Subject: Wheeled humanoid robot kit

Hello,

We mould and sell science toys, mostly through one large retail chain that reopens our prices every autumn. For next year it wants a wheeled humanoid robot that copies a child's movements. A child of eight or older builds it at home with one small screwdriver, without glue or solder. We plan 50,000 kits a year. The factory cost should stay under 17 euros, without cells and tooling.

Our phone app watches the child and sends driving and steering speeds by Bluetooth, plus two angles for each shoulder. The arms must swing at least 75 degrees each way, rise at least 140 degrees from hanging, and make a quarter turn in a third of a second. Elbows and hands need only take a pose and keep it. Each hand carries 20 g at full stretch.

The robot drives indoors, on hard floors and short carpet, at 0.3 m/s or more, and up a ramp of 5 degrees. It must stay upright when it is switched off or reaches forward. With its arms at its sides it has to fit a space 320 mm high, 260 wide and 200 deep, and it should weigh under 900 g with cells.

It runs on 6 V from AA cells, which are up to 14.5 mm across and 49.2 to 50.5 mm long. EN 71-1 and EN 62115 apply. The cell cover may open only with a tool, and whatever fastens it must stay attached.

Children will hold the wheels and arms still while the motors run, and will lift the robot by one forearm or by the head. Nothing may break.

Our toolroom is small, so moving side cores in the moulds should be few. We have about eight minutes of bench work for each kit.

Regards

# The design

**What the arms and the floor ask**

I start with an outstretched arm. If the hand grips 143 mm from the lift axis (51 to the elbow, 66 to the wrist, 26 into the hand), its 20 g need 0.02 × 9.81 × 0.143 = 0.028 N m. I allow 45 g for the arm, acting at 80 mm, which adds 0.035. A 9 g micro servo gives 0.08 N m continuously and 0.16 at stall, so 0.063 N m suits it. Unloaded it turns at 500 degrees a second, a quarter turn in 0.18 s.

The floor asks less. With 0.76 kg on the 5 degree ramp the pull is 0.76 × 9.81 × sin 5° = 0.65 N, or 0.011 N m at each of two 70 mm wheels.

The hard case is the child who lifts the robot by a forearm. The forearm lies 90 mm from the centre plane, so the elbow sees 0.76 × 9.81 × 0.09 = 0.67 N m sideways. That is more than ten times what play needs, and it sizes the elbow.

**Standing up without power**

Walking legs would need at least four more servos. Balancing on two wheels needs a tilt sensor, and the robot falls when it is switched off. I choose rigid legs on a base with two driven wheels in front and two swivel castors under the tail, 112 mm behind the axle. Steering comes from the difference in wheel speed.

The shoulders stand 71.5 mm behind the axle. With both arms forward, the load in the hands is therefore only 71.5 mm in front of it and tips with 0.04 × 9.81 × 0.0715 = 0.028 N m. The arms themselves add about 0.01. Four cells weigh 92 g. Laid flat in the tail, 91 mm behind the axle, they alone hold against this with 0.082 N m. In the torso they would sit some 160 mm higher and help less.

**Wheels that a child can block**

Each wheel has a 130-size brushed motor and four spur stages of 12 and 38 teeth, 100 to 1 in all. At 100 rpm the robot runs at 0.37 m/s. Three stages would save two gears but give 1.2 m/s and about a third of the torque. The drive gives 0.06 N m continuously, five times what the ramp needs, and 0.11 at the driver's limit of 0.51 A.

That limit protects the motor when a wheel is held, but not the gears when a child twists the wheel. So the wheel drives through a clutch: two beams moulded in its inner disc ride over a 24-tooth star on the hub, at an estimated 0.18 N m. The last gear then carries 0.18 / 0.0095 = 19 N. On teeth 3.2 mm wide of module 0.5, with a form factor of 0.3, that is about 40 MPa, which acetal bears, as it yields at about 65. The clutch costs no extra piece.

**Shoulders, elbows and hands**

Two identical servos make each shoulder. The lower one stands shaft up in a latched holder, whose square tenon is trapped between the torso shells. The upper one lies on its side in a second holder, which the first one turns. The arm hangs on the upper shaft. The servos allow 85 degrees each way in swing, and in lift from 10 degrees behind hanging to 160 in front.

Powered elbows would add two servos and 1.2 A to the peak current, and the price aim rules them out. The elbow is a disc hinge closed by one screw. A wave washer presses with 35 N; with friction of 0.3 on two faces at about 5.3 and 6.9 mm radius, it holds 35 × 0.3 × 12.2 mm = 0.13 N m. Forearm, hand and load need about 0.03. For the lifting case the forearm's waist, 17 mm wide with walls of 1.5, is 6 mm deep and has three ribs. Its second moment is about 169 mm⁴ and its far edge lies 3.7 mm from the neutral line, so it sees 670 × 3.7 / 169 = 15 MPa. At 4 mm deep it would see 34, close to what ABS bears, and a jerk needs more than that. The hand's peg has an eight-sided groove under a spring tab, so it clicks every 45 degrees. A ramp on the groove's far side lets the hand go at a firm pull.

**Shells, covers and few side cores**

At 50,000 kits a year nearly everything is injection moulded. The body is made of ABS half shells with walls of 1.5 mm, which meet on a seam and draw straight off it. Gears, hubs and castors are acetal, tyres and palm liners TPE, lenses and visor polycarbonate. I keep moving side cores to the inner leg shells, the lower servo holders, the claw, the hose and the castor fork.

Dark covers hide the screws that close the legs, upper arms and forearms. Snap hooks on them would need side cores, so most covers have hollow round pegs of 3.5 mm, pressed into hexagonal sockets 3.4 across flats. Forearm shells, forearm panels and arm plates fit both sides, which saves four tools. Legs and upper arms need a left and a right one.

Motors, servos, cells, switch and connectors are bought, and so are 50 equal thread-forming screws of 2.2 × 6.5.

**Six volts up two legs**

Two limited motors, four stalled servos and 0.35 A for radio and lamps make 3.8 A. From the cells the current passes a resettable fuse and a 5 A switch to a small board in the base. There it divides between two four-wire leads, one up each leg, so each carries 1.9 A through 3 A plugs. Each lead also serves one motor. Loops at both ends let the child open base or torso and unplug them. The servo leads plug into sockets in the torso's sides, with slack for the swing. Each servo has its own resettable fuse.

**Who builds what**

Press fits on steel, soldering and the hot-set insert for the cell door's screw are bench work. The wheel hub must be pressed on with the gear case's lid already on the axle, so that group comes built. The child closes legs and head, lays them in the torso front with the lower servos, plugs in the leads and screws on the back. The figure is then screwed to the base top from below, the base is closed, and wheels and arms follow. Wheels and arms come off again by one screw each, under a cap.

**Check against the brief**

- Arm travel: lift is met, 160 degrees. Swing is met outward, 85 degrees, but missed inward unless the arm is raised high: a hanging arm meets the leg, and one that points forward meets the head. The radio module must limit it there as the worst pose of the elbow demands, since it can't sense the elbow. I see no cheap way round leg and head, so I ask the buyer whether the inward swing may be smaller in these poses.
- Arm speed: met with an empty hand. The arm's own 0.035 N m slows the servo to 500 × (1 − 0.035 / 0.16) = 390 degrees a second, so a quarter turn takes 0.23 s plus the start, against 0.33. With 20 g at full stretch the servo slows to about 500 × (1 − 0.063 / 0.16) = 300 degrees a second, or 0.3 s plus the start, so that is to be tested.
- 20 g in each hand: met for torque, 0.063 N m against 0.08. How well the rigid fingers hold a load is to be tested.
- Keeping a pose: the elbow is met by calculation; the wrist is to be tested.
- Driving: 0.3 m/s is met on a hard floor with fresh cells, at 0.37. Speed follows the voltage, so below about 6 × 0.3 / 0.37 = 4.9 V it is missed; to keep it as the cells run down, the drive needs a faster motor or a lower ratio. The ramp is met for torque; grip there and short carpet are to be tested, since the castor rollers are only 15 mm across.
- Upright when off or reaching: met on level ground, where the cells alone hold 0.082 N m against about 0.038. Reaching while it faces down the ramp is still to be worked out from the centre of mass. Four wheels on a stiff base can rock on an uneven floor; if a driven wheel loses its grip there, the castors need a rocking mount.
- Space: met, 279 high and 226 wide, at most 235 with a wrist turned. It is 168 deep, or about 175 with the elbows fully bent.
- Mass: the pieces as drawn add up to about 760 g, 100 more than my first budget. Under 900 is met, to be weighed.
- 6 V from AA cells: met. The saddles leave 14.7 mm for cells of 14.5, and the sprung contacts are laid out for lengths of 49.2 to 50.5. At 3.8 A alkaline cells sag badly, so a step-up converter keeps the radio alive down to 2 V. The main fuse holds 1.85 A and trips at 3.7, so it may cut the robot off when several drives stay blocked.
- EN 71-1 and EN 62115: to be tested. The door needs a screwdriver, and a washer keeps its screw in it.
- Blocked wheels and arms: to be tested for the wheels, not yet met for the arms. The shoulders have no clutch, so an arm forced by hand loads the servo's plastic gears. Lifting the robot by a forearm that points forward puts about 0.76 × 9.81 × 0.051 = 0.38 N m on the shoulder even close to the elbow, over twice the servo's stall torque. Each shoulder servo needs a slip clutch at its horn, which carries the stall torque of 0.16 N m, gives way before the gears break and catches at one angle only, as the servo can't sense a slip. Its setting is to be tested; it needs more room round the horn and adds cost. A servo whose arm is held still stalls at 0.6 A, so its fuse has to trip before it overheats, which a test must show.
- Lifting by forearm or head: not yet met by the forearm, as a lift can overload the shoulder servos until they have clutches; to be tested by the head. The forearm's waist, at 15 MPa, leaves room for a jerk of about twice the robot's weight. The upper arm's elbow disc carries the same moment through a 1.8 mm web, which the stop's slot weakens; its stress must be worked out before release. The horn screw takes roughly 45 N in a plastic shaft, and its hold in a jerk is to be tested.
- Home building with one screwdriver: to be tried with children. Eight bench minutes: to be timed.
- Few side cores: met, 7 of the 61 moulded designs need them.
- Control by phone: the main board has the Bluetooth module; the link with the app is to be tested.
- 17 euros: not costed, which must be done before release, clutches included. Hand-posed elbows, wheels without encoders, shared pieces and one main screw serve it. Without encoders the robot may drift from a straight line.

The model that follows still has no shoulder clutches. I won't release it until they are drawn in, they and the forearm's waist are tested, the elbow disc's stress and the cost are worked out, and the buyer has agreed to the smaller inward swing.

design.py (build123d, millimetres) builds the pieces and their assembly, and ends with product, the parts list, where each made piece names the folder of its shop programs. Its other words: bodies: what moves as one, the first standing still; joins: how the copies of a body hold; joints: a tree, each at 0 in the pose drawn; holds_by: the pair that keeps a setting, or hand, or load; stops: copies that meet at the end of a range; couples: gears, screws, belts and cables; followers: pushed along until they touch; rolls: how it runs on the floor; cables: drawn only; order: each copy with the way it comes from, and how far; show: about six seconds of the product at work; along: threaded on before the wire is fixed; limbs: a latch, tab or flap that bends as part of its piece; yearly: how many are made in a year; spec: the ratings, loads, sizes and flows of such a product; drives: what moves each axis; tools: tool points with their payload. Part 1 of 4:

FILE: design.py
"""Wheeled humanoid robot kit: two driven wheels, two servos in each shoulder, elbows and wrists posed by hand."""
import math
from functools import cache

from build123d import *


# ---- Mouldings
WALL = 1.5
RIB = 1.2
DRAFT = math.tan(math.radians(1.5))
FINE_DRAFT = math.tan(math.radians(0.8))  # ribs, bosses and bores
PLAY = 0.1  # a side, between pieces that lie in each other; also what a mould holds
TIGHT = 0.09  # on the diameter of acetal pressed on a knurl; ABS takes half
LEAD_IN, SEAT_L = 0.4, 2.8  # a seat is short, as it has no draft
PEG_D, PEG_L, SOCKET_L = 3, 2.9, 3.2
POST_D, SOCKET_D = 3.6, 5.2
SCREW_D, SCREW_L = 2.2, 6.5  # ST 2.2 thread-forming screw
PILOT_D, PILOT_L, CLEAR_D, BOSS_D, HEAD_ROOM = 1.75, 6, 2.4, 4.4, 5
PANEL_WALL, CELL_GROOVE, CELL_DEPTH = 1.4, 0.5, 0.3  # dark panels and their honeycomb
COVER_PEG_D, PEG_GRIP, PEG_CORE_D = 3.5, 0.1, 1.3  # every cover is pressed on by hollow round pegs, so much wider than their hexagonal sockets
FLANGE_HEAD_D, FLANGE_HEAD_T = 7, 0.6  # washer-head screw of wheels and castors
CAP_SINK, CAP_PEG_R, PRY_D = 1.2, 5.8, 2.4  # round caps

# ---- Wheels: z along the axle, from the tyre's inner face
WHEEL_R, TYRE_X, TYRE_W = 35, 70, 28.5
TREADS, TREAD_H, TREAD_W, TREAD_L = 48, 1, 2.8, 19
RIM_R, RIM_W, TYRE_LIP_R, TYRE_STRETCH = 30.3, 26, 27, 0.7
TYRE_BELT, TYRE_BEAD = 1.3, 3.4
RIM_FACE = [(25, RIM_W), (24.6, 27), (21.6, 27.3), (21.2, 27.9), (16, 28.6)]
RIM_NOTCHES, RIM_NOTCH_R, RIM_NOTCH_AT = 3, 23.5, 15
RIM_WALL, RIM_SPOKES, SPOKE_Z, DISC_SEAT = 1.2, 6, 18, 3.2
DISC_CATCH, DISC_BARB, DISC_KEY_R, DISC_KEY_H = 1.5, 0.35, 25.5, 5.5
HUB_CAP_R, HUB_HOLE_D, HUB_EYE_D, HUB_EYE_R, HUB_EYE_AT = 11, 6, 3.4, 7.2, 48
DISC_DISH_R, DISC_DISH = 24.5, 2.8
HUB_D, HUB_END, HUB_CAP_PEG_R = 6, 24.7, 7  # the wheel can turn on its hub
STAR_R, STAR_DEPTH, STAR_TEETH, STAR_TOP = 8.2, 0.7, 24, 8  # slip clutch: a star on the hub
BEAM_L, BEAM_T, BEAM_Y = 30, 1.4, 8.6  # and two beams of the wheel's disc, whose noses ride over it from about 0.18 N m

# ---- Wheel drives: x from the axle back to the motor, z outward from the motor's face
DRIVE_X = 40.5
MODULE, PINION_TEETH, WHEEL_TEETH, SHIFT, BACKLASH = 0.5, 12, 38, 0.3, 0.14
STAGES, GEAR_W, GEAR_STEP, GEAR_Z, END_PLAY = 4, 3, 3.6, 3.6, 0.2
CENTRES = MODULE * (PINION_TEETH + WHEEL_TEETH) / 2
MOTOR_AT = STAGES * CENTRES
MOTOR_D, MOTOR_FLAT, MOTOR_L, MOTOR_NOSE_D, MOTOR_SHAFT_D, MOTOR_SHAFT_L = 20, 15, 25, 6, 2, 9.5  # 130-size motor
MOTOR_TAG_Y, MOTOR_TAG_L, MOTOR_TAIL_D, MOTOR_TAIL_L = 7, 2.5, 10, 2
PIN_D, PIN_L, PIN_Z, PIN_BOSS_D, RUNNING = 2, 18, 1.4, 4.2, 0.2
AXLE_D, AXLE_L, AXLE_Z = 3, 42, 1.9
CASE_R, CASE_SEAM, CASE_H, SLEEVE_L, JOURNAL_D, JOURNAL_Z = 12, 12, 20.8, 10, 6.4, 31
CASE_SCREWS = [(CENTRES / 2, 14.8), (MOTOR_AT - CENTRES / 2, -14.8)]

# ---- Base: origin in the middle of the axle, seam at z = 0
DRUM = [(5.5, 16.5), (7.5, 13.5), (13.7, 13.5), (15.5, 18.5), (18.5, 23.5), (35.5, 23.5), (37.5, 25.5), (59, 25.5), (62.5, 22.3), (70, 22), (70.6, 5)]  # x, radius
DRUM_R = 25.5
BASE_W, BASE_FRONT, BASE_REAR, BASE_CORNER = 64.5, 2, 133, 12
DECK_H, BELLY_H, PAD_H = 22.5, 25, 27
DECK_SIDE = [(BASE_FRONT, -9, 0), (3, 13, 0), (11, 18.5, 10), (50, DECK_H, 100), (108, DECK_H, 25), (BASE_REAR - 1, 10, 8), (BASE_REAR, -9, 0)]
BELLY_SIDE = [(BASE_FRONT, -9, 0), (3, 12, 0), (20, 18, 30), (48, BELLY_H, 40), (BASE_REAR - 1, BELLY_H, 7), (BASE_REAR, -9, 0)]
PAD_SIDE = [(-10, 8, 0), (-9, 20, 0), (-2, 24.8, 0), (13, PAD_H, 30), (76, PAD_H, 3), (80, 8, 0)]
PAD_PLAN = [(39, -12, 0), (29, 18, 0), (29, 90, 0), (63, 90, 0), (63, 18, 0), (58, -12, 0)]
CHIN = [(-21, 0, 0), (-17, 25.2, 16), (17, 25.2, 16), (21, 0, 0)]
PLATFORM_Y, PLATFORM_R, PLATFORM_H = 32, 21, 24
PLATE_Y, PLATE_W, PLATE_L, PLATE_H = 80, 34, 38, 5.5
PLATE_PEGS = [(12, -6), (-12, -6), (0, 12)]
TAIL_BOSS_Y, TAIL_BOSS_R, TAIL_BOSS_H = 115, 5.5, 2.6
GRILLE_X, GRILLE_W, GRILLE_H, GRILLE_T, GRILLE_FRAME = 47.5, 20, 39, 4.5, 2.4
LOUVRES, LOUVRE_R = (-14, -11, -7.8, 0, 7.8, 11, 14), 0.9
LUG_W, LUG_H, LUG_Z, LUG_OUT = 8.5, 2.8, 4, 2.8
BASE_SCREWS, BASE_SEAT, BASE_PEGS = [(27, 0), (39, 92)], 7, [(0, 22), (0, 127)]
CRADLES, MOTOR_CRADLE_X = (0, 36), 22  # the first stands on the axle's line
CASTOR_X, CASTOR_Y, CASTOR_TRAIL, ROLLER_R, ROLLER_W = 47.2, 112, 4.5, 7.5, 6  # swivel castors under the tail
FORK_W, FORK_TOP, CASTOR_SEAT, CASTOR_STEM_D, CASTOR_STEM_L, CASTOR_WELL_D = 10, 17.2, 17.7, 5, 9, 25.6
ROLLER_KNURL = (8.3, 9.8)  # along the roller's pin: it bites in the fork's outer cheek, and the roller runs on the plain shank
CELL_D, CELL_L, CELL_PITCH, CELL_Y, CELL_Z = 14.3, 50.3, 14.9, 91, -15.6  # AA cells
CELL_ROOM = 14.7  # IEC LR6 is 14.5 across at most
BAY_W, BAY_L, BAY_FLOOR = 60, 56, -6
DOOR_W, DOOR_Y, DOOR_SLIDE, DOOR_SCREW_Y, DOOR_RIB_H = 65, (55, 122), 4, 59, 4.8
TONGUE_X, TONGUE_W, TONGUE_L = 15, 12, 3.5
M2, DOOR_SCREW_L, INSERT_D, INSERT_L, KEEPER_D, KEEPER_T = 2, 6, 3, 4, 4.5, 0.5  # the door's screw, its insert and the washer that keeps it
STRIP_T, STRIP_R, LEAF_W, LEAF_BEND, LEAF_TIP_BEND, LEAF_TIP = 0.25, 1.8, 6, 100, 45, 3
LEAF_PRESS, LEAF_FREE = 0.25, 8  # a leaf is drawn so far into its cell, and stands so many degrees further in without it: 3 to 6 N on cells of 49.2 to 50.5
FOOT_L, FOOT_PEG_D, BRIDGE_W, TAIL_PEG_X, SOLDER_EYE_X, SOLDER_EYE_D = 9.6, 2, 5, 10.8, 14.3, 1.2
FUSE_D, FUSE_T, FUSE_Z, FUSE_PITCH, FUSE_LEG_D, FUSE_TAG_Z = 12, 3, 14, 5.1, 0.5, 4.5  # radial resettable fuse
SWITCH_AT, SWITCH_Z, SWITCH_BODY, SWITCH_PLATE, SWITCH_HOLES = (46.5, 74), -17.2, (15, 7, 6), 0.6, 20.5
SWITCH_KNOB, SWITCH_TRAVEL, SWITCH_PITCH, SWITCH_TAG = 4, 4, 4.5, 4
BASE_BOARD, BASE_BOARD_Y, BASE_BOARD_Z, BASE_BOARD_SCREWS = (44, 21), 89, -0.5, [(0, 7), (0, -7)]  # on the roof of the cells' bay
BASE_LEG_SOCKET, MOTOR_SOCKET, SUPPLY_PAD_X = (13.5, 5), (13.5, -5), 2.3

# ---- Legs: origin on the knee's axis, x to the back, y up, z outward from the seam
LEG_X, KNEE_Y, KNEE_Z = 52.5, 17, 107
SOLE = WHEEL_R + PAD_H - KNEE_Z
KNEE_INNER = [(14.5, 0), (14.2, 14.5), (13.8, 14.8), (12.7, 18.5), (10.3, 22.5)]  # radius, height
KNEE_OUTER = [(14.1, 0), (12.8, 5), (10.3, 10)]
KNEE_CAP_R = 8.3
THIGH = [(-5, 3), (-3, 17), (6, 32), (20, 45), (38, 54), (57, 59), (68, 51), (70, 31), (63, 13), (41, 3), (19, -3), (3, -4)]
THIGH_INSIDE = [(0, 7), (1, 17), (9, 29.5), (22, 42), (39, 51), (55, 55), (63, 49), (63, 40), (55, 34), (38, 26), (20, 15), (7, 7)]
THIGH_DEPTH, THIGH_SLOPE = 12.5, (0.25, 0.1)
THIGH_PAD = [(3, 11), (5, 23), (21, 39), (38, 52), (55, 55), (65, 47), (66, 30), (60, 15), (40, 5.5), (16, 2)]
THIGH_PANEL = [(9, 12), (11, 23), (24, 36), (39, 49), (52, 51), (60, 45), (62, 30), (56, 17), (38, 9), (18, 6)]
THIGH_CROWN, THIGH_PANEL_CROWN, THIGH_FLOOR = (35, 26, 9.5, 0, -0.02, 300), (35, 25, 14.5, 0, -0.04, 110), 6.5
THIGH_SCREW, THIGH_SCOOP = (52.5, 39), (8, 19, 3.8, 52.5, 34.5)
SHIN = [(1.5, SOLE, 1), (-6.5, -22, 60), (-3, -5, 3), (11, -4, 5), (44, -26, 50), (55, SOLE, 1)]
SHIN_INSIDE = [(3, SOLE + 1, 1), (-5, -22, 60), (-1.5, -7, 3), (10, -5.5, 5), (39, -26, 50), (49, SOLE + 1, 1)]
SHIN_OUTSIDE = [(7, SOLE + 1, 1), (-3, -22, 50), (0, -9, 3), (10, -7, 5), (41, -27, 50), (51, SOLE + 1, 1)]
SHIN_DEPTHS = (18, 6.5)
SHIN_PAD = [(12, -43.5), (9, -31), (12, -17), (23, -16), (38, -27), (48, -38), (47, -44), (30, -44)]
SHIN_PANEL = [(15.5, -40.5), (13, -31), (15, -20.5), (23.5, -19.5), (36, -29), (44, -37.5), (43, -41), (30, -41)]
SHIN_CROWN, SHIN_PANEL_CROWN, SHIN_FLOOR = (28, -31, 9.5, 0, 0, 300), (28, -31, 12, 0, 0, 90), 6.5
THIGH_PEGS, SHIN_PEGS = [(17, 16), (38, 38)], [(19, -25), (19, -34), (35, -35.5)]
LEG_PEGS, LEG_SCREWS, LEG_SEAT = [(4.5, -33), (25, -37), (57, 24)], [(0, 0), (31, 26)], -7
FOOT_POSTS, FOOT_POST_Z, FOOT_POST_L = (9, 44), 8, 6  # screwed into the base from below
HIP_Z, HIP_TENON, HIP_REACH = 151, (11, 16), 30  # its bore passes the plug of the leg's lead
HIP_POST_Z, HIP_POST_END = 25.8, 10.5  # the torso's back is screwed to this
LEAD_WAY = [(31, SOLE), (31, -38), (28, -29), (20, -20), (11.5, -11.5), (8, -3), (9, 4.5), (16, 10), (28, 15), (41, 23), (48, 32)]  # of the lead in the inner shell
LEAD_GUIDES, GUIDE_D, LEAD_SLOT, PLUG_WINDOW = (3, 9), 2.2, (3, 7), (14, 8)  # pairs of pins at these points of its way; openings in sole and base
HOSE_TOP, HOSE_TILT, HOSE_L, HOSE_R, HOSE_RIB, HOSE_PITCH, HOSE_CUFF = (50, 6.6), 21, 58.5, 5.5, 1.1, 5.4, 14
HOSE_SPINE_H = 0.7
HOSE_NECK_R, HOSE_NECK_L, HOSE_EAR, HOSE_KEY = 3.4, 4.5, 6, 4.6

# ---- Torso: origin on its seam, y up, z forward
TORSO_Y, TORSO_Z = 71.5, 180
CHEST = [(43.7, 0, 9), (43.7, 59.5, 10)]
CHEST_FACE = [(36, 9, 8), (36, 39, 10)]
CHEST_DEPTHS = (42, 17)
BELLY = [(20, -46, 8), (33.5, -28, 20), (35.5, 12, 3)]
BELLY_FACE = [(15, -39, 6), (26, -24, 16), (28, 9, 3)]
BELLY_DEPTHS = (33, 14)
BREAST = [(10, 6.5), (27, 10), (40, 16), (38.5, 30), (28, 37), (10, 38)]
BREAST_CROWN = (0, 24, 50, 0, 0, 105)
APRON = [(9, -41), (22, -35), (28.5, -22), (31, -5), (31, 14), (24, 19)]
APRON_CROWN = (0, 0, 43.5, 0, 0.05, 150)
CHEST_PANEL = [(11, 15), (11.5, 11.8), (22, 14.5), (32, 18), (32, 25), (28, 32), (19, 34), (11, 34), (11, 31), (13.8, 23.5)]
CHEST_FLOOR, PROUD, BEVEL_W, BEVEL_H = 41.5, 1, 0.9, 0.7
TRIM = [(14, -32.5), (19, -28), (24.5, -15), (25.5, -1), (25.3, 3.7), (20, 3), (14.5, 2), (14, -2), (15.5, -9), (12.5, -18), (6.5, -22), (9.5, -30)]
TRIM_STUDS, TRIM_FLOOR, TRIM_BOW = [(19.7, -3), (13.8, -25)], 35, (19, -14)
CHEST_PEGS, TRIM_PEGS = [(17.5, 28), (26.5, 22.5), (18, 18)], [(19.7, -2), (13.8, -25)]
LENS_Y, LENS_R, BEZEL_R, BEZEL_FLOOR = 24.5, 5.7, 9, 46.5
LAMP_Y, LAMP_R, RING_R, RING_FLOOR = -8, 2.1, 11.5, 39
PIPE_D, PIPE_END, BEZEL_PEG_R, RING_PEG_R, LENS_EAR_W = 3, 0.5, 7.2, 6.2, 8
SCOOP = [(23, 47.5, 3), (34, 62, 0), (34, 70, 0)]
NECK_Y = 47.5
BOSS_Y, BOSS_R, BOSS_X = 38, 14.6, 48.6
TORSO_SCREWS, SPIGOT_L = [(34, 48, 28), (13, -37, 25.5)], 1.2  # x, y, and the seat where boss and well meet
PORTS = [(43.7, 11.5), (35.5, -5.5)]  # mouths of the servo sockets: lift, swing
SERVO_SOCKET, SERVO_PLUG, PLUG_OUT = (13.5, 10.2, 5), (14, 7.8, 2.6), 2.5  # three pins at 2.54
BOARD_T = 1
BOARD_Z = -SERVO_SOCKET[2] / 2 - BOARD_T
BOARD = [(20.5, -20, 2), (29.4, -16, 2), (31.5, 5, 1), (40, 5, 2), (40, 22, 2), (26, 36, 2)]
BOARD_SCREWS = [(30, 23), (20, 2.5)]
LEAD_SOCKET, LEAD_PLUG, LEAD_FLOOR, LEAD_PITCH = (7.4, 5.8, 7), (5.7, 4.1, 7.5), 2, 2.5  # JST XH with two poles; each further pole adds a pitch
LEG_POLES, LEG_SOCKET, EYE_SOCKET = ("plus", "minus", "motor 1", "motor 2"), (16, -15.5), (-10, 31)
LEAD_WIRE_D, SUPPLY_WIRE_D = 1.3, 1.6  # 0.22 and 0.5 mm2

# ---- Head: origin in its middle, y up, z forward
HEAD_Y, HEAD_Z = 54, 257.5
HEAD = [(10, -21.7), (22, -20.5), (27.5, -11), (28, 4), (23, 17.5), (10, 20.8)]
HEAD_DEPTHS, HEAD_FULL = (24.3, 22), 2.7
CREST_W, CREST_Y, CREST_H = 22, 15.5, 1
DIMPLE, DIMPLE_Y, DIMPLE_DEPTH = (4.5, 2), 12.6, 0.4
VISOR = [(1.5, -6.6), (5, -10), (10, -11.7), (16, -10.7), (21.3, -5), (21.5, 3), (16, 7.3), (6, 8.4)]
VISOR_FLOOR, VISOR_SINK = 15, 0.3
VISOR_PEGS = [(0, 4.2), (0, -2.6)]
EYE_X, EYE_Y, EYE_W, EYE_H, EYE_CROWN = 11, -1.5, 11.5, 7.5, (0, 0, 23.6, -0.16, 0, 30)
EAR = [(26, 14), (29.8, 11.5), (30, 6)]  # x, radius
EAR_Y, EAR_R, EAR_FLANGE_X = 0.5, 7.7, 27
STEM_W, STEM_T, STEM_EAR = 12, 10, 3
COLLAR, COLLAR_TOP, COLLAR_H, COLLAR_STUB = (44, 29), (39, 25), 6.8, (31, 16)
HEAD_SCREW, HEAD_PEG, HEAD_SEAT = (13, 13), (18, -14.5), 4
EYE_BOARD, EYE_BOARD_Z, EYE_SCREW, EYE_PAD = (41, 14), 5.3, (16.5, 3), (1.8, -4.5)

# ---- 9 g micro servo: z along its shaft, from its bottom
SERVO_L, SERVO_T, SERVO_H, SERVO_OFFSET = 22.2, 11.8, 21.4, 5.3
SERVO_EARS, SERVO_EAR_Z, SERVO_EAR_T, SERVO_TOWER, SERVO_TOP = 32.2, 16, 2.4, 26, 29.5
SPLINE_D, SPLINE_ROOT, SPLINE_TEETH, SERVO_THREAD = 4.8, 4.3, 21, 5.5
SERVO_WIRES, WIRE_D, WIRE_PITCH, LOOP_R = ("red", "black", "#9cc468"), 1.1, 1.25, 4.6
SERVO_PINS, SERVO_PITCH = (0, -1, 1), 2.54  # of these wires, upward from the middle of a left-hand socket: plus, minus, pulse
HORN_W, HORN_Z, HORN_TOP, HORN_SCREW_L = 14, 27.1, 31.8, 8

# ---- Servo holders: y along the servo's shaft, z from the seam toward the lid
HOLDER_L, HOLDER_T, HOLDER_Y, HOLDER_WALL = 30, 15, (-3.3, 25.2), 1.4
FLANGE_R, FLANGE_T = 12.5, 1.4
LATCH_Y, LATCH_W, LATCH_T, LATCH_REACH, LATCH_BAR, LATCH_BARB = 9, 11, 1.1, 5, 1.8, 0.45
LATCH_ROOT = 5.5  # a loop is free to bend from so far under the seam
HOLDER_EARS = [(-SERVO_OFFSET + x, y) for x, y in ((-8, -5.4), (8, -5.4), (-16.4, 22.3), (16.4, 22.3))]
HOLDER_EAR_D, HOLDER_EAR_H, LID_EAR_H, HOLDER_PEG_D = 4.8, 4.5, 2.4, 2.2
LEAD_X, LEAD_Y, LEAD_GAP = SERVO_L / 2 - SERVO_OFFSET + 1.5, 1.2, (2.2, 5)  # the lead's way out
STAND, MOUNT_R, MOUNT_TENON, MOUNT_HEAD = (25, 17), 13.8, 12, 2
SWING_X, SWING_Y, SWING_Z = 63.3, TORSO_Y + SERVO_OFFSET, 205.8
LIFT_X, LIFT_Z = 47.5, 248.7
SERVO_RANGE, LIFT_BACK = 170, 10

# ---- Upper arms: origin on the lift axis, x to the back, y up, z outward from the seam
ARM_X, ARM_PLATE, ARM_DRUM_R = 85.5, 1.5, 13.5
SHOULDER_Y, SHOULDER_CAP_R = -9.5, 10.2
SHOULDER = [(20.6, 0), (19, 13.5), (12.1, 25.5)]  # radius, height
BAND = [(9, -31.5), (21, -25), (23.4, -11), (19, 5.5), (8, 14.8)]
BAND_CROWN = (0, -9, 10, 0, 0.24, 400)
BICEPS = [(10, -41.5), (14.5, -39.5), (17, -30), (16.5, -20), (9, -11)]
BICEPS_TOP = [(3, -38.5), (6, -36.5), (7, -30), (6.5, -24), (3.5, -20)]
BICEPS_H, BICEPS_SLOPE = 26, (0, 0.18)
ARM_PEGS, ARM_SCREW_SEAT = [(-11.5, -24), (11.5, -24)], 7.4
ELBOW_Y, ELBOW_R, ELBOW_BEND, ELBOW_RANGE = -51, 15, 42, (0, 85)
ELBOW_PIVOT_D, ELBOW_HUB_D, ELBOW_WEB, ELBOW_DISC_T, KEY_R, KEY_H = 8, 12.6, 1.8, 4.8, 2.8, 1.5
ELBOW_NECK, ELBOW_RIM, ELBOW_RELIEF = 23, 2.4, 16  # the disc's rim runs into both cheeks of the shell, and is cored out between them
STOP_R, STOP_W, STOP_ARC, WASHER_D, WASHER_GAP, PIVOT_END = 10.7, 3, 40, 16, 0.6, 4.5

# ---- Forearms: origin on the elbow's axis, x toward the wrist, z outward from the seam
FOREARM_X, WRIST = 90, 66
ELBOW_Z = FOREARM_X - ARM_X
FOREARM = [(12, 6), (19, 15), (32, 19), (50, 17.5), (62, 14), (65, 6)]
FOREARM_TOP = [(22, 3), (26, 8), (33, 10), (47, 9), (55, 7), (57, 3)]
FOREARM_INSIDE = [(18, 3), (23, 8), (32, 10), (42, 9), (49, 6), (52, 2.5)]
FOREARM_H, FOREARM_INSIDE_H = 13.5, 7.2
FOREARM_PAD = [(16, 5), (21.5, 13.5), (33, 15), (48, 13), (57, 9.5), (58.5, 3.5)]
FOREARM_PANEL = [(19.5, 4), (24, 10.5), (34, 11), (47, 9), (53, 6.5), (54, 2.5)]
FOREARM_CROWN, FOREARM_FLOOR = (35, 0, 19, -0.08, 0, 65), 12
FOREARM_PANEL_PEGS, FOREARM_SCREW, FOREARM_SEAT, FOREARM_PEGS = [(26, 0), (47.5, 0)], (37, 0), 3.4, [(27, 10.5), (52, -10)]
WAIST_RIB_X, WAIST_RIB_PITCH = (STOP_R, 22), 3.6  # three ribs run from the stop's lug through the waist
ELBOW_INNER = [(ELBOW_R, 0), (14.5, 2), (11, 6.7)]  # radius, height
ELBOW_DRUM, ELBOW_RING_R = [(ELBOW_R, 3.8, 5), (14.8, 3.5, 9.5), (13.3, 1.8, 13.5), (10.3, 0, 17)], 7.6  # radius, lobe, height
ELBOW_LOBE = (0, -0.1, 0.75, 1, 0.85, 0.5, 0.25, 0.05, 0, 0, 0, 0)  # the point of the elbow: its share at every 30 degrees
WRIST_R, WRIST_PEG_D, WRIST_PEG_L = 7.5, 8, 13.5
WRIST_GROOVE, WRIST_FLATS, WRIST_GROOVE_R = (8, 10.8), 8, 3.55  # from the wrist; the barb of the tab presses on one of its flats
WRIST_RAMP, WRIST_RAMP_L = 25, 1.1  # the groove's far side rises at so many degrees, and lifts the barb when the hand is pulled
TAB_W, TAB_L, TAB_SLOT, TAB_T, TAB_LIFT = 5, 7, 1, 0.9, 7  # it lifts so many degrees over the peg
BARB_W, BARB_PRESS = 3, 0.1  # the barb is drawn so far into the peg; each corner of the groove lifts it 0.3 more

# ---- Claws: origin on the wrist, x toward the fingers, z toward the back of the hand
CLAW_W, CHEEK, GRIP_X = 29, 1.6, 26
CLAW_BACK = [(4.6, -9.5, 0.8), (2.6, 0, 0), (3, 16.5, 4), (33, 24.5, 11), (47.5, 4.8, 1)]
CLAW_PALM = [(39.3, 2.8, 0.8), (30.4, 14, 3), (17.6, 11.6, 1.5), (15.3, -3, 3), (15.1, -8.5, 1.5), (10.8, -10.3, 1)]
CLAW_HOLLOW = [(5.6, -14, 0), (5.9, 15, 1.5), (32.2, 22, 9), (46, 3.1, 0), (46.5, -14, 0)]
LINER_PALM = [(6, -10.1, 0), (10.8, -10.9, 1), (15.5, -9, 1.5), (15.7, -3, 3), (17.8, 9.2, 1), (28.7, 11.4, 2), (37.7, 0.9, 1), (47.3, 2.8, 0.8)]
LINER_BACK = [(46.9, 4.5, 0), (38.6, 2.4, 0), (29.4, 13.3, 2), (16.4, 10.7, 1), (14.1, -3, 3), (13.9, -7.9, 0), (10.6, -9.2, 0), (6, -8.4, 0)]
FINGERS, GROOVE_R, GROOVE_STARTS = 4, 1.6, (0.05, 0.3, 0.05)  # the grooves start so far round the knuckle
LINER_PEG, LINER_SEAT, LINER_SQUEEZE, LINER_BARB = (23.5, 3.7), 13.6, 0.3, 0.1


# ---- Outlines. A corner (x, y, radius) is rounded; an outline of (x, y) corners is faired into one smooth curve.
def both(half, axis=0):
    """The whole outline from its half: mirrored in x, or in y if axis is 1."""
    return [*half, *[tuple(-v if k == axis else v for k, v in enumerate(p)) for p in reversed(half)]]


def oblong(width, height, radius, x=0, y=0):
    return [(x + i * width / 2, y + j * height / 2, radius) for i, j in ((1, -1), (1, 1), (-1, 1), (-1, -1))]


def corners(outline):
    """Each corner with the one before and the one after it."""
    points = [Vector(p[0], p[1]) for p in outline]
    return zip(points[-1:] + points[:-1], points, points[1:] + points[:1])


def inset(outline, distance):
    """The outline moved inward by a distance."""
    turn = math.copysign(1, sum(b.cross(c).Z for _, b, c in corners(outline)))
    moved = []
    for (a, b, c), corner in zip(corners(outline), outline):
        u, v = (b - a).normalized(), (c - b).normalized()
        p = b + Vector(-u.Y - v.Y, u.X + v.X) * (turn * distance / (1 + u.dot(v)))
        moved.append((p.X, p.Y, *[r and max(r - distance * math.copysign(1, turn * u.cross(v).Z), 0.3) for r in corner[2:]]))
    return moved


def spans(outline):
    """The outline as conics (start, corner, end, weight); a straight one has no weight."""
    if len(outline[0]) == 2:
        return [((a + b) / 2, b, (b + c) / 2, 1) for a, b, c in corners(outline)]
    halves = [math.radians((a - b).get_angle(c - b)) / 2 for a, b, c in corners(outline)]
    legs, bends = [corner[2] / math.tan(half) for corner, half in zip(outline, halves)], []
    for k, (a, b, c) in enumerate(corners(outline)):
        room = [0.96 * (p - b).length / (legs[k] + legs[i % len(legs)] + 1e-9) for p, i in ((a, k - 1), (c, k + 1))]
        leg = legs[k] * min(1, *room)
        bends.append((b + (a - b).normalized() * leg, b, b + (c - b).normalized() * leg, math.sin(halves[k])))
    runs = [(bend[2], (bend[2] + following[0]) / 2, following[0], None) for bend, following in zip(bends, bends[1:] + bends[:1])]
    return [span for bend, run in zip(bends, runs) for span in (bend, run) if (span[2] - span[0]).length > 1e-6]


def loop(outline, z=0, slope=(0, 0), crown=None):
    """The outline as a closed wire at a height: on a plane that may slope in x and y, or above a crown."""
    def edge(a, b, c, weight):
        steps = [0, 0.25, 0.5, 0.75, 1] if crown else [0, 0.5, 1] if weight else [0, 1]
        shares = [((1 - t) ** 2, 2 * t * (1 - t) * (weight or 1), t ** 2) for t in steps]
        plan = [(a * i + b * j + c * k) / (i + j + k) for i, j, k in shares]
        points = [Vector(p.X, p.Y, z + (crown_z(crown, p.X, p.Y) if crown else slope[0] * p.X + slope[1] * p.Y)) for p in plan]
        return Edge.make_spline(points, parameters=steps) if crown or weight == 1 else Edge.make_three_point_arc(*points) if weight else Edge.make_line(*points)

    return Wire([edge(*span) for span in spans(outline)])


# ---- Features
def stack(outline, *levels):
    """A body ruled through the outline at levels (inset, z)."""
    return Solid.make_loft([loop(inset(outline, d), z) for d, z in levels], ruled=True)


def prism(outline, z0, z1, draft=DRAFT):
    """The outline raised from z0 to z1; it narrows by the draft on the way."""
    return stack(outline, (0, z0), (draft * abs(z1 - z0), z1))


def block(x0, x1, y0, y1, z0, z1, draft=0):
    return prism(oblong(abs(x1 - x0), abs(y1 - y0), 0, (x0 + x1) / 2, (y0 + y1) / 2), z0, z1, draft)


def turned(profile, x=0, y=0):
    """A profile of (radius, z) revolved about an upright axis."""
    face = Face(Wire.make_polygon([(x + r, y, z) for r, z in profile]))
    return Solid.revolve(face, 360, Axis((x, y, 0), (0, 0, 1)))


def post(x, y, d, z0, z1, draft=FINE_DRAFT):
    """A round post that is d across at z0 and grows by the draft toward z1."""
    return turned([(0, z0), (d / 2, z0), (d / 2 + draft * abs(z1 - z0), z1), (0, z1)], x, y)


def peg(x, y, z, way, d=PEG_D, length=PEG_L):
    """A locating peg with its lead-in, for a hole of d, from z up (way 1) or down (-1)."""
    r, tip = d / 2 - PLAY, z + way * length
    return turned([(0, z), (r, z), (r, tip - way * LEAD_IN), (r - LEAD_IN, tip), (0, tip)], x, y)


def bore(x, y, z, way, d=PEG_D, length=SOCKET_L, draft=0):
    """A bore with a lead-in at its mouth; with draft, it is d across at half its length."""
    r, end, mouth, taper = d / 2, z + way * length, LEAD_IN * 0.75, draft * length / 2
    return turned([(0, z), (r + taper + mouth, z), (r + taper, z + way * mouth), (r - taper, end), (0, end)], x, y)


def shaft_bore(x, y, z, way, d, length):
    """A drafted blind bore that fits its shaft at the bottom."""
    return bore(x, y, z, way, d + FINE_DRAFT * length, length, FINE_DRAFT)


def pilot(x, y, z, way, length=PILOT_L):
    return bore(x, y, z, way, PILOT_D - 0.05, length, FINE_DRAFT)


def tube(x, y, z, outside, inside, draft=FINE_DRAFT):
    """A boss that is cored down to the wall, with its mouth at z."""
    r, mouth, taper = inside / 2, LEAD_IN * 0.75, 30 * FINE_DRAFT
    return turned([(r + mouth, z), (outside / 2, z), (outside / 2 + 30 * draft, z + 30), (r + SEAT_L * FINE_DRAFT - taper, z + 30), (r, z + SEAT_L), (r, z + mouth)], x, y)


def screw_boss(x, y, z):
    return tube(x, y, z, BOSS_D, PILOT_D)


def socket(x, y, z=0):
    return tube(x, y, z, SOCKET_D, PEG_D, DRAFT)


def pegged_post(x, y, z=0):
    return post(x, y, POST_D, z, 60) + peg(x, y, z, -1)


def sides(*points):
    """Each point and its mirror image across x = 0."""
    return [(side * x, *rest) for x, *rest in points for side in (1, -1)]


def barrel(profile, wall=0):
    """A body about the z axis through (radius, z), flat at its last point, less a wall."""
    half = inset(both([(r, z, 0) for r, z in profile]), wall)[:len(profile)]
    foot = profile[0][1]
    return turned([(0, foot), (half[0][0], foot), *[p[:2] for p in half[1:]], (0, half[-1][1])])


def spindle(profile, wall=0, y=0):
    """The half above z = 0 of a body about a level axis, through (x, radius) from end to end, less a wall."""
    upper = inset(both([(x, r, 0) for x, r in profile], 1), wall)[:len(profile)]
    face = Face(Wire.make_polygon([(upper[0][0], y), *[(x, y + r) for x, r, _ in upper], (upper[-1][0], y)]))
    return Solid.revolve(face, 180, Axis((0, y, 0), (1, 0, 0)))


def patches(*rings):
    """The smooth faces that two or three rings (outline, its height at a point, weight) span."""
    faces = []
    for row in zip(*[spans(outline) for outline, _, _ in rings]):
        net = [[p + Vector(0, 0, (height(b) + height(p * 2 - b)) / 2) for p in (a, b, c)] for (a, b, c, _), (_, height, _) in zip(row, rings)]
        faces.append(Face.make_bezier_surface(net, [[w, w * (span[3] or 1), w] for span, (_, _, w) in zip(row, rings)]))
    return faces


def level(z, slope=(0, 0)):
    return lambda p: z + slope[0] * p.X + slope[1] * p.Y


def mound(base, top, height, full, wall=0, slope=(0, 0)):
    """A smooth half body that rises from the base outline, with draft, and turns over to the top one. full: 2 is an ellipse, 5 nearly square.
    top: an outline, or the share of the base that stays flat."""
    top = [tuple(v * top for v in p) for p in base] if isinstance(top, float) else inset(top, wall)
    base, height, middle = inset(base, wall), height - wall * math.hypot(1, *slope), 2 ** (-1 / full)
    roof = level(height, slope)
    shoulder = inset(base, DRAFT * max(roof(Vector(p[:2])) for p in top))
    flank = patches((base, level(0), 1), (shoulder, roof, (middle - 0.5) / (1 - middle)), (top, roof, 1))
    return Solid(Shell([Face(loop(base)), *flank, Face(loop(top, height, slope))]))


def crown_centre(crown):
    """A crown is part of a sphere: (x, y, z of a point on it, its slopes there, its radius)."""
    x, y, z, slope_x, slope_y, radius = crown
    return Vector(x, y, z) - Vector(-slope_x, -slope_y, 1).normalized() * radius


def crown_z(crown, x, y):
    centre = crown_centre(crown)
    return centre.Z + math.sqrt(crown[5] ** 2 - (x - centre.X) ** 2 - (y - centre.Y) ** 2)


def ball(crown, under=0):
    return Solid.make_sphere(crown[5] - under, Plane(crown_centre(crown), x_dir=(0, 0, -1), z_dir=(0, 1, 0)))


def raised(crown, height):
    return (*crown[:2], crown[2] + height, *crown[3:])


def cushion(outline, z, crown, edge, wall=0):
    """The outline raised from z to a crowned face with a round edge, less a wall."""
    def under(depth):
        return lambda p: crown_z(crown, p.X, p.Y) - depth

    lean, r = wall + DRAFT * (crown[2] - z) * 1.2, max(edge - wall, 0.5)
    foot, side, rim = (inset(outline, d) for d in (wall, lean, lean + r))
    x, y = (sum(p[k] for p in rim) / len(rim) for k in (0, 1))
    half, middle = [[(x + (u - x) * f, y + (v - y) * f) for u, v in rim] for f in (0.52, 0.04)]
    slope = [crown_z(crown, x + dx, y + dy) - crown_z(crown, x - dx, y - dy) for dx, dy in ((0.5, 0), (0, 0.5))]
    height = crown_z(crown, x, y) - wall - slope[0] * x - slope[1] * y
    edge_start, edge_end, roof = (side, under(wall + r), 1), (rim, under(wall), 1), level(height, slope)
    faces = [*patches((foot, level(z), 1), edge_start), *patches(edge_start, (inset(side, DRAFT * r), under(wall), 0.7), edge_end), *patches(edge_end, (half, roof, 1), (middle, roof, 1))]
    return Solid(Shell([Face(loop(foot, z)), *faces, Face(loop(middle, height, slope))]))


def flipped(shape):
    return shape.mirror(Plane.XY)


def hollowed(outer, room, standing):
    """A half shell above z = 0, with the bosses, ribs and wells that stand in its room; they may reach past the seam."""
    past = block(-200, 200, -200, 200, 0, -100)
    reaching = [s & past for s in standing if s.bounding_box().min.Z < -0.01]
    return outer.cut(room.cut(*standing)).fuse(*reaching)


def screw_well(x, y, seat, wall=0, draft=FINE_DRAFT):
    """The counterbore from outside down to a screw's head, or the tube round it."""
    return post(x, y, HEAD_ROOM + 2 * wall * 0.8, seat - wall, 60, draft)


def screw_hole(x, y, seat):
    return post(x, y, CLEAR_D, seat - WALL, seat, 0)


def peg_core(x, y, floor):
    return post(x, y, PEG_CORE_D, floor - SOCKET_L, floor + 20, -FINE_DRAFT * 0.7)


def cover_pegs(spots, floor=0):
    """They hang from a cover's floor. Each is squeezed on six lines, and holds until the cover is prised off."""
    return [peg(x, y, floor, -1, COVER_PEG_D + 2 * PLAY, SOCKET_L) - peg_core(x, y, floor) for x, y in spots]


def peg_roots(spots, floor):
    """The tubes in a hollow cover that its pegs hang from."""
    return [post(x, y, COVER_PEG_D, floor, floor + 20, FINE_DRAFT * 0.7) - peg_core(x, y, floor) for x, y in spots]


def polygon(corner_count, flat_r, x=0, y=0, turn=0):
    """A regular outline by the radius of its flats; unless it is turned, a corner lies on x."""
    corner = Vector(flat_r / math.cos(math.pi / corner_count), 0)
    return [(x + p.X, y + p.Y, 0) for p in (corner.rotate(Axis.Z, turn + 360 * k / corner_count) for k in range(corner_count))]


def peg_sockets(spots, floor, wall=0):
    """The hexagonal sockets of a cover's pegs, or the collars round them."""
    return [post(x, y, COVER_PEG_D + 2 * RIB, floor - SEAT_L, floor) if wall else prism(polygon(6, (COVER_PEG_D - PEG_GRIP) / 2, x, y), floor - SEAT_L, floor, 0) for x, y in spots]


def cap_pegs(radius=CAP_PEG_R, y=0):
    return [(0, y + radius), (0, y - radius)]


def panel_well(outline, floor, pegs, wall=0):
    """The recess of a dark panel with the sockets of its pegs, or the wall round them."""
    return [prism(inset(outline, -2 * PLAY - wall), floor - wall, floor + 20, -3 * DRAFT), *peg_sockets(pegs, floor, wall)]


def cap_well(y, radius, face, wall=0, peg_r=CAP_PEG_R):
    """The recess of a round cap with the sockets of its pegs, or the wall round them."""
    floor = face - CAP_SINK
    return [post(0, y, 2 * (radius + 2 * PLAY + wall), floor - wall, face + 5, DRAFT), *peg_sockets(cap_pegs(peg_r, y), floor, wall)]


def well_bevel(outline, crown):
    """The bevel round the mouth of a panel's recess in a crowned face."""
    wires = [loop(outline, crown[2] - 12), loop(outline, -2 * BEVEL_H, crown=crown), loop(inset(outline, -3 * BEVEL_W), BEVEL_H, crown=crown), loop(inset(outline, -3 * BEVEL_W), crown[2] + 9)]
    flank = [face for ends in zip(wires, wires[1:]) for face in Shell.make_loft(ends).faces()]
    return Solid(Shell([Face(wires[0]), *flank, Face(wires[-1])])) - ball(crown, 1.5 * BEVEL_H)


def honeycomb(outline, crown, cell, turn=30):
    """The grooves of a honeycomb inside the outline, cut into a crowned face."""
    field = Face(loop(outline))
    box, pitch, corner = field.bounding_box(), cell * math.sqrt(3) / 2, cell / 2 - CELL_GROOVE / math.sqrt(3)
    steps = range(-int(box.diagonal / pitch), int(box.diagonal / pitch) + 1)
    spots = [box.center() + Vector(0.75 * cell * i, pitch * (j + i % 2 / 2)).rotate(Axis.Z, turn) for i in steps for j in steps]
    near = [p for p in spots if abs(p.X - box.center().X) < box.size.X / 2 + corner and abs(p.Y - box.center().Y) < box.size.Y / 2 + corner]
    tiles = [Face(Wire.make_polygon([p + Vector(corner, 0).rotate(Axis.Z, turn + 60 * k) for k in range(6)])) for p in near]
    web = max(field.cut(*tiles).faces(), key=lambda f: f.area)
    return Solid.extrude(web, (0, 0, crown[2] + 9)) - ball(crown, CELL_DEPTH)


def panel(outline, floor, crown, edge, pegs, standing=()):
    """A crowned cover with a round edge, hollow behind, with its pegs."""
    lean = DRAFT * (crown[2] - floor)
    turn = [loop(inset(outline, lean + edge * f), edge * g, crown=crown) for f, g in ((0, -1), (0.13, -0.5), (0.5, -0.13), (1, 0.06))]
    foot, top = loop(outline, floor), loop(inset(outline, lean + edge), crown[2] + 9)
    flank = [face for wires in ([foot, turn[0]], turn, [turn[-1], top]) for face in Shell.make_loft(wires).faces()]
    room = prism(inset(outline, RIB), floor, crown[2] + 9) & ball(crown, PANEL_WALL)
    shell = (Solid(Shell([Face(foot), *flank, Face(top)])) & ball(crown)) - room.cut(*standing, *peg_roots(pegs, floor))
    return shell.fuse(*cover_pegs(pegs, floor))


def handed(piece):
    """The right-hand piece from the left-hand one."""
    with BuildPart() as part:
        add(piece.mirror(Plane.XZ), clean=False)
    return part.part


# ---- Places of the left side; across() gives those of the right
def frame(origin, x_dir, z_dir):
    return Plane(origin, x_dir=x_dir, z_dir=z_dir).location


def across(place):
    plane = Plane(place)
    return frame(*[(-v.X, v.Y, v.Z) for v in (plane.origin, plane.x_dir, plane.z_dir)])


def pair(*places):
    return [side for place in places for side in (place, across(place))]


OVER = Rot(180, 0, 0)
BASE = Pos(0, 0, WHEEL_R)
WHEEL = frame((TYRE_X, 0, WHEEL_R), (0, 1, 0), (1, 0, 0))
DRIVE = frame((DRIVE_X, 0, WHEEL_R), (0, 1, 0), (1, 0, 0))
GRILLE = frame((GRILLE_X, 0, WHEEL_R), (1, 0, 0), (0, -1, 0))
CASTOR = Pos(CASTOR_X, CASTOR_Y)
ROLLER = CASTOR * frame((0, CASTOR_TRAIL, ROLLER_R), (0, 1, 0), (1, 0, 0))
LEG = frame((LEG_X, KNEE_Y, KNEE_Z), (0, 1, 0), (1, 0, 0))
HOSE = Pos(*HOSE_TOP) * Rot(0, 0, HOSE_TILT - 90)
TORSO = frame((0, TORSO_Y, TORSO_Z), (1, 0, 0), (0, -1, 0))
FACE = frame((0, HEAD_Y, HEAD_Z), (1, 0, 0), (0, -1, 0))

SWING = frame((SWING_X, SWING_Y, SWING_Z), (0, 1, 0), (1, 0, 0))
LIFT = frame((LIFT_X, TORSO_Y, LIFT_Z), (0, -1, 0), (0, 0, 1))
IN_HOLDER = Rot(-90, 0, 0)
ARM = frame((ARM_X, TORSO_Y, LIFT_Z), (0, 1, 0), (1, 0, 0))
ELBOW = ARM * Pos(0, ELBOW_Y, ELBOW_Z) * Rot(0, 0, -90 - ELBOW_BEND)
HAND = ELBOW * Pos(WRIST, 0, 0)


# ---- Skins: the outer body of each half shell above its seam, less a wall
def along_x(side, x0, x1, wall=0):
    """A side view (y, z) drawn out from x0 to x1."""
    return Plane.YZ * prism(inset(side, wall), x0, x1, 0)


def hose_foot():
    """Where the hose meets the top of the base."""
    return KNEE_Y + HOSE_TOP[0] + (HOSE_TOP[1] - SOLE) * math.tan(math.radians(HOSE_TILT))


def deck(side, height, bevel, wall):
    plan = inset(oblong(2 * BASE_W, BASE_REAR + 20, BASE_CORNER, 0, BASE_REAR / 2 - 10), wall)
    return along_x(side, -70, 70, wall) & stack(plan, (0, 0), (DRAFT * height, height - bevel - wall / 2), (bevel + 2, height + 1 - wall / 2))


@cache
def base_top_skin(wall):
    pad = along_x(PAD_SIDE, 0, 70, wall) & prism(inset(PAD_PLAN, wall), 12, 30, 0.17)
    hose_boss = prism(inset(oblong(17, 20.5, 8.2, LEG_X, hose_foot()), wall), PAD_H - wall, 12, -0.05)
    platform = Pos(0, PLATFORM_Y) * barrel([(PLATFORM_R + 1, 12), (PLATFORM_R, PLATFORM_H - 1.5), (PLATFORM_R - 2.5, PLATFORM_H)], wall)
    pads = [shape for left in (pad, hose_boss) for shape in (left, left.mirror(Plane.YZ))]
    return spindle(both(DRUM[::-1]), wall).fuse(deck(DECK_SIDE, DECK_H, 8, wall), platform, *pads)


@cache
def base_bottom_skin(wall):
    chin = along_x(CHIN, 0, 70, wall) & block(17 + wall, 58 - wall, -30, 30, 3, 30, 0.12)
    return spindle(both(DRUM[::-1]), wall).fuse(deck(BELLY_SIDE, BELLY_H, 3, wall), chin, chin.mirror(Plane.YZ))


@cache
def belly(front, wall):
    return mound(both(BELLY), both(BELLY_FACE), BELLY_DEPTHS[not front], 4, wall)


@cache
def torso_skin(front, wall):
    chest = mound(both(CHEST), both(CHEST_FACE), CHEST_DEPTHS[not front], 3.6, wall)
    boss = spindle([(34, BOSS_R), (BOSS_X - 0.3, BOSS_R), (BOSS_X, 3)], wall, BOSS_Y)
    plates = [cushion(both(BREAST), 22, BREAST_CROWN, 3, wall), cushion(both(APRON), 20, APRON_CROWN, 3, wall)] if front else []
    scoop = prism(inset(both(SCOOP), -wall), 0, 50, -FINE_DRAFT)
    return (chest + belly(front, wall)).fuse(boss, boss.mirror(Plane.YZ), *plates) - scoop


@cache
def skull(front, wall):
    return mound(both(HEAD), 0.12, HEAD_DEPTHS[not front], HEAD_FULL, wall)


STEM_Y = TORSO_Z + NECK_Y - HEAD_Z - WALL - 3 * PLAY  # top of the ears that hook under the torso's wall


@cache
def head_skin(front, wall):
    stem = prism(inset(oblong(STEM_W, -STEM_Y - 12, 0, 0, (STEM_Y - 18) / 2), wall), 0, STEM_T / 2 - wall)
    ear = spindle([(18, EAR[0][1] + 0.5), *EAR], wall, EAR_Y)
    return skull(front, wall).fuse(ear, ear.mirror(Plane.YZ), stem)


@cache
def leg_inner_skin(wall):
    thigh = mound(THIGH, THIGH_INSIDE, THIGH_DEPTH, 2.3, wall, THIGH_SLOPE)
    way_out = prism(inset(both(BELLY), -wall - 2 * PLAY), 0, -30, 0)  # the torso's back comes off with the legs in place
    waist = [flipped(LEG.inverse() * TORSO * half) for half in (belly(True, -wall - 2 * PLAY), way_out)]
    return thigh.cut(*waist).fuse(barrel(KNEE_INNER, wall), mound(SHIN, SHIN_INSIDE, SHIN_DEPTHS[0], 5, wall))


@cache
def leg_outer_skin(wall):
    thigh = cushion(THIGH, 0, (35, 26, 3.8, 0, 0, 2000), 2.6, wall)
    shin = mound(SHIN, SHIN_OUTSIDE, SHIN_DEPTHS[1], 3, wall)
    return thigh.fuse(cushion(THIGH_PAD, 0, THIGH_CROWN, 1.8, wall), barrel(KNEE_OUTER, wall), shin, cushion(SHIN_PAD, 0, SHIN_CROWN, 1.8, wall))


def shoulder(wall):
    (r0, z0), (r1, z1), (r2, z2) = SHOULDER
    foot, waist, crown = Vector(r0 - wall, 0, z0), Vector(r1 - wall, 0, z1 - wall / 4), Vector(r2 - wall / 2, 0, z2 - wall)
    side = Wire([Edge.make_spline([foot, waist, crown], [(-0.06, 0, 1), (-0.75, 0, 1)]), *Wire.make_polygon([crown, (0, 0, z2 - wall), (0, 0, z0), foot], close=False).edges()])
    return Pos(0, SHOULDER_Y) * Rot(0, 0, 90) * Solid.revolve(Face(side), 360, Axis.Z)


def elbow_room(y, wall):
    return post(0, y, 2 * (ELBOW_R + 2 * PLAY + wall), -5, 40)


def lobed(radius, lobe):
    """An outline of the elbow's drum."""
    return [tuple(Vector((radius + lobe * share) / math.cos(math.pi / 12), 0).rotate(Axis.Z, 30 * k))[:2] for k, share in enumerate(ELBOW_LOBE)]


def lobe_room(wall):
    """What the drum needs of the upper arm when the arm is straight."""
    radius, lobe, foot = ELBOW_DRUM[0]
    return Pos(0, ELBOW_Y, ELBOW_Z) * Rot(0, 0, -90) * prism(lobed(radius + 4 * PLAY + wall, lobe), foot - 4 * PLAY - wall, 40, -FINE_DRAFT)


@cache
def upper_arm_skin(wall):
    biceps = mound(both(BICEPS), both(BICEPS_TOP), BICEPS_H, 3, wall, BICEPS_SLOPE) - elbow_room(ELBOW_Y, wall) - lobe_room(wall)
    return shoulder(wall).fuse(cushion(both(BAND), 0, BAND_CROWN, 1.5, wall), biceps)


def wrist_tube(wall):
    return spindle([(WRIST - 22, 3.5), (WRIST - 12, WRIST_R), (WRIST - 0.15, WRIST_R), (WRIST, 2)], wall)


@cache
def forearm_outer_skin(wall):
    body = mound(both(FOREARM, 1), both(FOREARM_TOP, 1), FOREARM_H, 2.8, wall)
    return body.fuse(cushion(both(FOREARM_PAD, 1), 3, FOREARM_CROWN, 2.5, wall), wrist_tube(wall)) - elbow_room(0, wall)


@cache
def forearm_inner_skin(wall):
    bridge = prism(inset(oblong(20, 17, 0, 14), wall), 0, 6 - wall)
    return mound(both(FOREARM, 1), both(FOREARM_INSIDE, 1), FOREARM_INSIDE_H, 2.6, wall).fuse(barrel(ELBOW_INNER, wall), bridge, wrist_tube(wall))


# ---- Base
FOOT_SPOTS, FOOT_SEAT = sides(*[(LEG_X - FOOT_POST_Z, KNEE_Y + x) for x in FOOT_POSTS]), PAD_H - FOOT_POST_L


def foot_wells(wall=0):
    """The sockets of the posts under the legs, or the tubes round them."""
    depth = FOOT_POST_L + wall
    return [post(x, y, BOSS_D + 2 * wall * 0.8, PAD_H - depth, PAD_H) if wall else shaft_bore(x, y, PAD_H, -1, BOSS_D + PLAY, depth) for x, y in FOOT_SPOTS]


PLATE, PLATE_FLOOR = oblong(PLATE_W, PLATE_L, 4), DECK_H - 0.6


def base_top_wells(wall=0):
    return [*[Pos(0, PLATE_Y) * shape for shape in panel_well(PLATE, PLATE_FLOOR, PLATE_PEGS, wall)], *foot_wells(wall)]


def cradles():
    """Ribs that close round the gear case and the motor."""
    case = block(DRIVE_X - PLAY, DRIVE_X + CASE_H + PLAY, -20, 70, -1, CASE_R + PLAY)
    motor = Plane.YZ * post(MOTOR_AT, 0, MOTOR_D + 2 * PLAY, 0, DRIVE_X, 0)
    ribs = [prism(oblong(30, RIB, 0, DRIVE_X + 11, y), 4, 40, -FINE_DRAFT) - case for y in CRADLES]
    ribs.append(prism(oblong(RIB, 14, 0, MOTOR_CRADLE_X, MOTOR_AT), 8, 40, -FINE_DRAFT) - motor)
    return [shape for rib in ribs for shape in (rib, rib.mirror(Plane.YZ))]


def motor_stop():
    """A rib from tail to tail of the motors, which keeps them in their sleeves."""
    return prism(oblong(2 * (DRIVE_X - MOTOR_L - MOTOR_TAIL_L - 2 * PLAY), RIB, 0, 0, MOTOR_AT - 2.8), 0, 40, -FINE_DRAFT / 2)


GRILLE_BACK = DRUM_R + 3 * PLAY


def grille_lugs():
    return [block(x - LUG_W / 2, x + LUG_W / 2, y + 1, y - LUG_OUT, LUG_Z - LUG_H / 2, LUG_Z + LUG_H / 2) for x, y in sides((GRILLE_X, -DRUM_R))]


def journal_holes():
    return Plane.YZ * post(0, 0, JOURNAL_D + 4 * PLAY, -80, 80, 0) - block(-60, 60, -9, 9, -9, 9)


def make_base_top():
    standing = [*base_top_wells(WALL), *cradles(), motor_stop(), *[screw_boss(x, y, BASE_SEAT) for x, y in sides(*BASE_SCREWS)], *[socket(x, y) for x, y in BASE_PEGS]]
    with BuildPart() as part:
        add(hollowed(base_top_skin(0), base_top_skin(WALL), standing))
        add([*base_top_wells(), *[screw_hole(x, y, FOOT_SEAT) for x, y in FOOT_SPOTS]], mode=Mode.SUBTRACT)
        add(grille_lugs())
        add(journal_holes(), mode=Mode.SUBTRACT)
        with BuildSketch(Plane.XY.offset(PAD_H)):
            with Locations(*sides((LEG_X, hose_foot() + 0.6))):  # the hoses end in these
                SlotOverall(16, 2 * HOSE_R + 1.4, rotation=90)
            with Locations(*sides((LEG_X - LEAD_SLOT[1] / 2, KNEE_Y + LEAD_WAY[0][0]))):  # the plugs of the legs' leads pass here, under the soles
                RectangleRounded(*PLUG_WINDOW, 1)
        extrude(amount=-WALL, mode=Mode.SUBTRACT)
    return part.part


def base_bottom_wells(wall=0):
    """Seen from below: the bay of the cells, the recess of its door, the screws, and the rooms that the castors swivel in."""
    bay = prism(inset(oblong(BAY_W, BAY_L, 1, 0, CELL_Y), -wall * 0.8), -BAY_FLOOR - wall, 30, -FINE_DRAFT)
    door = oblong(DOOR_W + 4 * PLAY, DOOR_Y[1] - DOOR_Y[0] + DOOR_SLIDE + PLAY, 2, 0, (sum(DOOR_Y) - DOOR_SLIDE + PLAY) / 2)
    castors = [post(x, y, CASTOR_WELL_D + 2 * wall * 0.8, WHEEL_R - CASTOR_SEAT - wall, 30, DRAFT) for x, y in sides((CASTOR_X, CASTOR_Y))]
    return [bay, prism(inset(door, -wall), BELLY_H - WALL - wall, 30, -DRAFT), *[screw_well(x, y, WALL - BASE_SEAT, wall) for x, y in sides(*BASE_SCREWS)], *castors]


def tongue_windows(play=3 * PLAY):
    return [block(x - TONGUE_W / 2 - play, x + TONGUE_W / 2 + play, y - 5.5, y + TONGUE_L + 0.6, BELLY_H - WALL, BELLY_H - 2 * WALL - 0.6) for x, y in sides((TONGUE_X, DOOR_Y[1]))]


def cell_x(k):
    return (k - 1.5) * CELL_PITCH


def contact_place(x, rear):
    """A contact hangs from the floor of the bay; its x points along the cell."""
    way = -1 if rear else 1
    return frame((x, CELL_Y - way * BAY_L / 2, BAY_FLOOR), (0, way, 0), (0, 0, -1))


BRIDGES = [contact_place(CELL_PITCH, False), contact_place(-CELL_PITCH, False), contact_place(0, True)]
TERMINALS = [contact_place(cell_x(3), True), contact_place(cell_x(0), True)]
FOOT_X = FOOT_L - BRIDGE_W / 2
FOOT_SCREWS = {"bridge": [(FOOT_X, y * CELL_PITCH / 2) for y in (1, -1)], "terminal": [(FOOT_X, 0)]}  # one at the root of each leaf
FOOT_PEGS = {"bridge": (FOOT_X, 0), "terminal": (TAIL_PEG_X, 0)}
CONTACTS = [(place, kind) for places, kind in ((BRIDGES, "bridge"), (TERMINALS, "terminal")) for place in places]


def make_base_bottom():
    switch_screws = [(SWITCH_AT[0] + way * SWITCH_HOLES / 2, SWITCH_AT[1]) for way in (1, -1)]
    recess, insert_floor, roof = BELLY_H - WALL, BELLY_H - DOOR_SCREW_L - 1.5, WHEEL_R - CASTOR_SEAT
    castors, bush_end = sides((CASTOR_X, CASTOR_Y)), roof - CASTOR_STEM_L + END_PLAY
    standing = [*base_bottom_wells(WALL), *cradles(), *[pegged_post(x, y) for x, y in BASE_PEGS], *[screw_boss(x, y, -SWITCH_Z) for x, y in switch_screws],
                post(0, DOOR_SCREW_Y, 2 * INSERT_D, insert_floor - RIB, 30),
                *[post(x, y, CASTOR_STEM_D + 2 * WALL, bush_end, roof) for x, y in castors]]
    with BuildPart() as underside:
        add(hollowed(base_bottom_skin(0), base_bottom_skin(WALL), standing))
        add([*base_bottom_wells(), *[screw_hole(x, y, WALL - BASE_SEAT) for x, y in sides(*BASE_SCREWS)]], mode=Mode.SUBTRACT)
        add([*tongue_windows(), journal_holes(), *[bore(x, y, roof, -1, CASTOR_STEM_D + PLAY, roof - bush_end, FINE_DRAFT) for x, y in castors]], mode=Mode.SUBTRACT)
        add([post(0, DOOR_SCREW_Y, INSERT_D, insert_floor, recess, 0), post(0, DOOR_SCREW_Y, KEEPER_D + 4 * PLAY, recess - KEEPER_T, recess, 0)], mode=Mode.SUBTRACT)
        add(grille_lugs())
        for side in (1, -1):  # round boss on each flank of the tail
            add(frame((side * (BASE_W - 1), TAIL_BOSS_Y, TAIL_BOSS_R + 0.3), (0, 1, 0), (side, 0, 0)) * barrel([(TAIL_BOSS_R, 0), (TAIL_BOSS_R, TAIL_BOSS_H), (TAIL_BOSS_R - 1, TAIL_BOSS_H + 0.8)]))
        for y in (CELL_Y - 9, CELL_Y + 9):  # saddles of the cells
            saddle = prism(oblong(BAY_W + 1, RIB, 0, 0, y), -BAY_FLOOR - 0.5, -CELL_Z - 3.5, FINE_DRAFT)
            add(saddle.cut(*[Plane.XZ * post(cell_x(k), -CELL_Z, CELL_ROOM, 0, -BASE_REAR, 0) for k in range(4)]))
        with BuildSketch(Plane.XY.offset(BELLY_H)):  # window of the switch's knob
            with Locations(SWITCH_AT):
                Rectangle(SWITCH_KNOB + SWITCH_TRAVEL + 1, SWITCH_KNOB + 1)
        extrude(amount=-2 * WALL - 1, mode=Mode.SUBTRACT)
    with BuildPart() as part:
        add(flipped(underside.part))
        for place, kind in CONTACTS:  # each contact is set on a peg and screwed down
            add(place * peg(*FOOT_PEGS[kind], 0, 1, FOOT_PEG_D, 1.5))
            add([place * post(x, y, BOSS_D, -SCREW_L - WALL, -RIB) for x, y in FOOT_SCREWS[kind]])
            add([place * pilot(x, y, 0, -1, SCREW_L + 0.3) for x, y in FOOT_SCREWS[kind]], mode=Mode.SUBTRACT)
        for x, y in BASE_BOARD_SCREWS:
            add(post(x, BASE_BOARD_Y + y, BOSS_D, BASE_BOARD_Z, BAY_FLOOR + RIB))
            add(pilot(x, BASE_BOARD_Y + y, BASE_BOARD_Z, -1, BASE_BOARD_Z - BAY_FLOOR), mode=Mode.SUBTRACT)
        ways = (prism(oblong(FUSE_T + 0.5, FUSE_D + 1, 1, SOLDER_EYE_X), 0, -WALL, 0), post(SOLDER_EYE_X, 0, 3, 0, -WALL, 0))  # of the fuse and of the return wire
        add([place * way for place, way in zip(TERMINALS, ways)], mode=Mode.SUBTRACT)
    return part.part
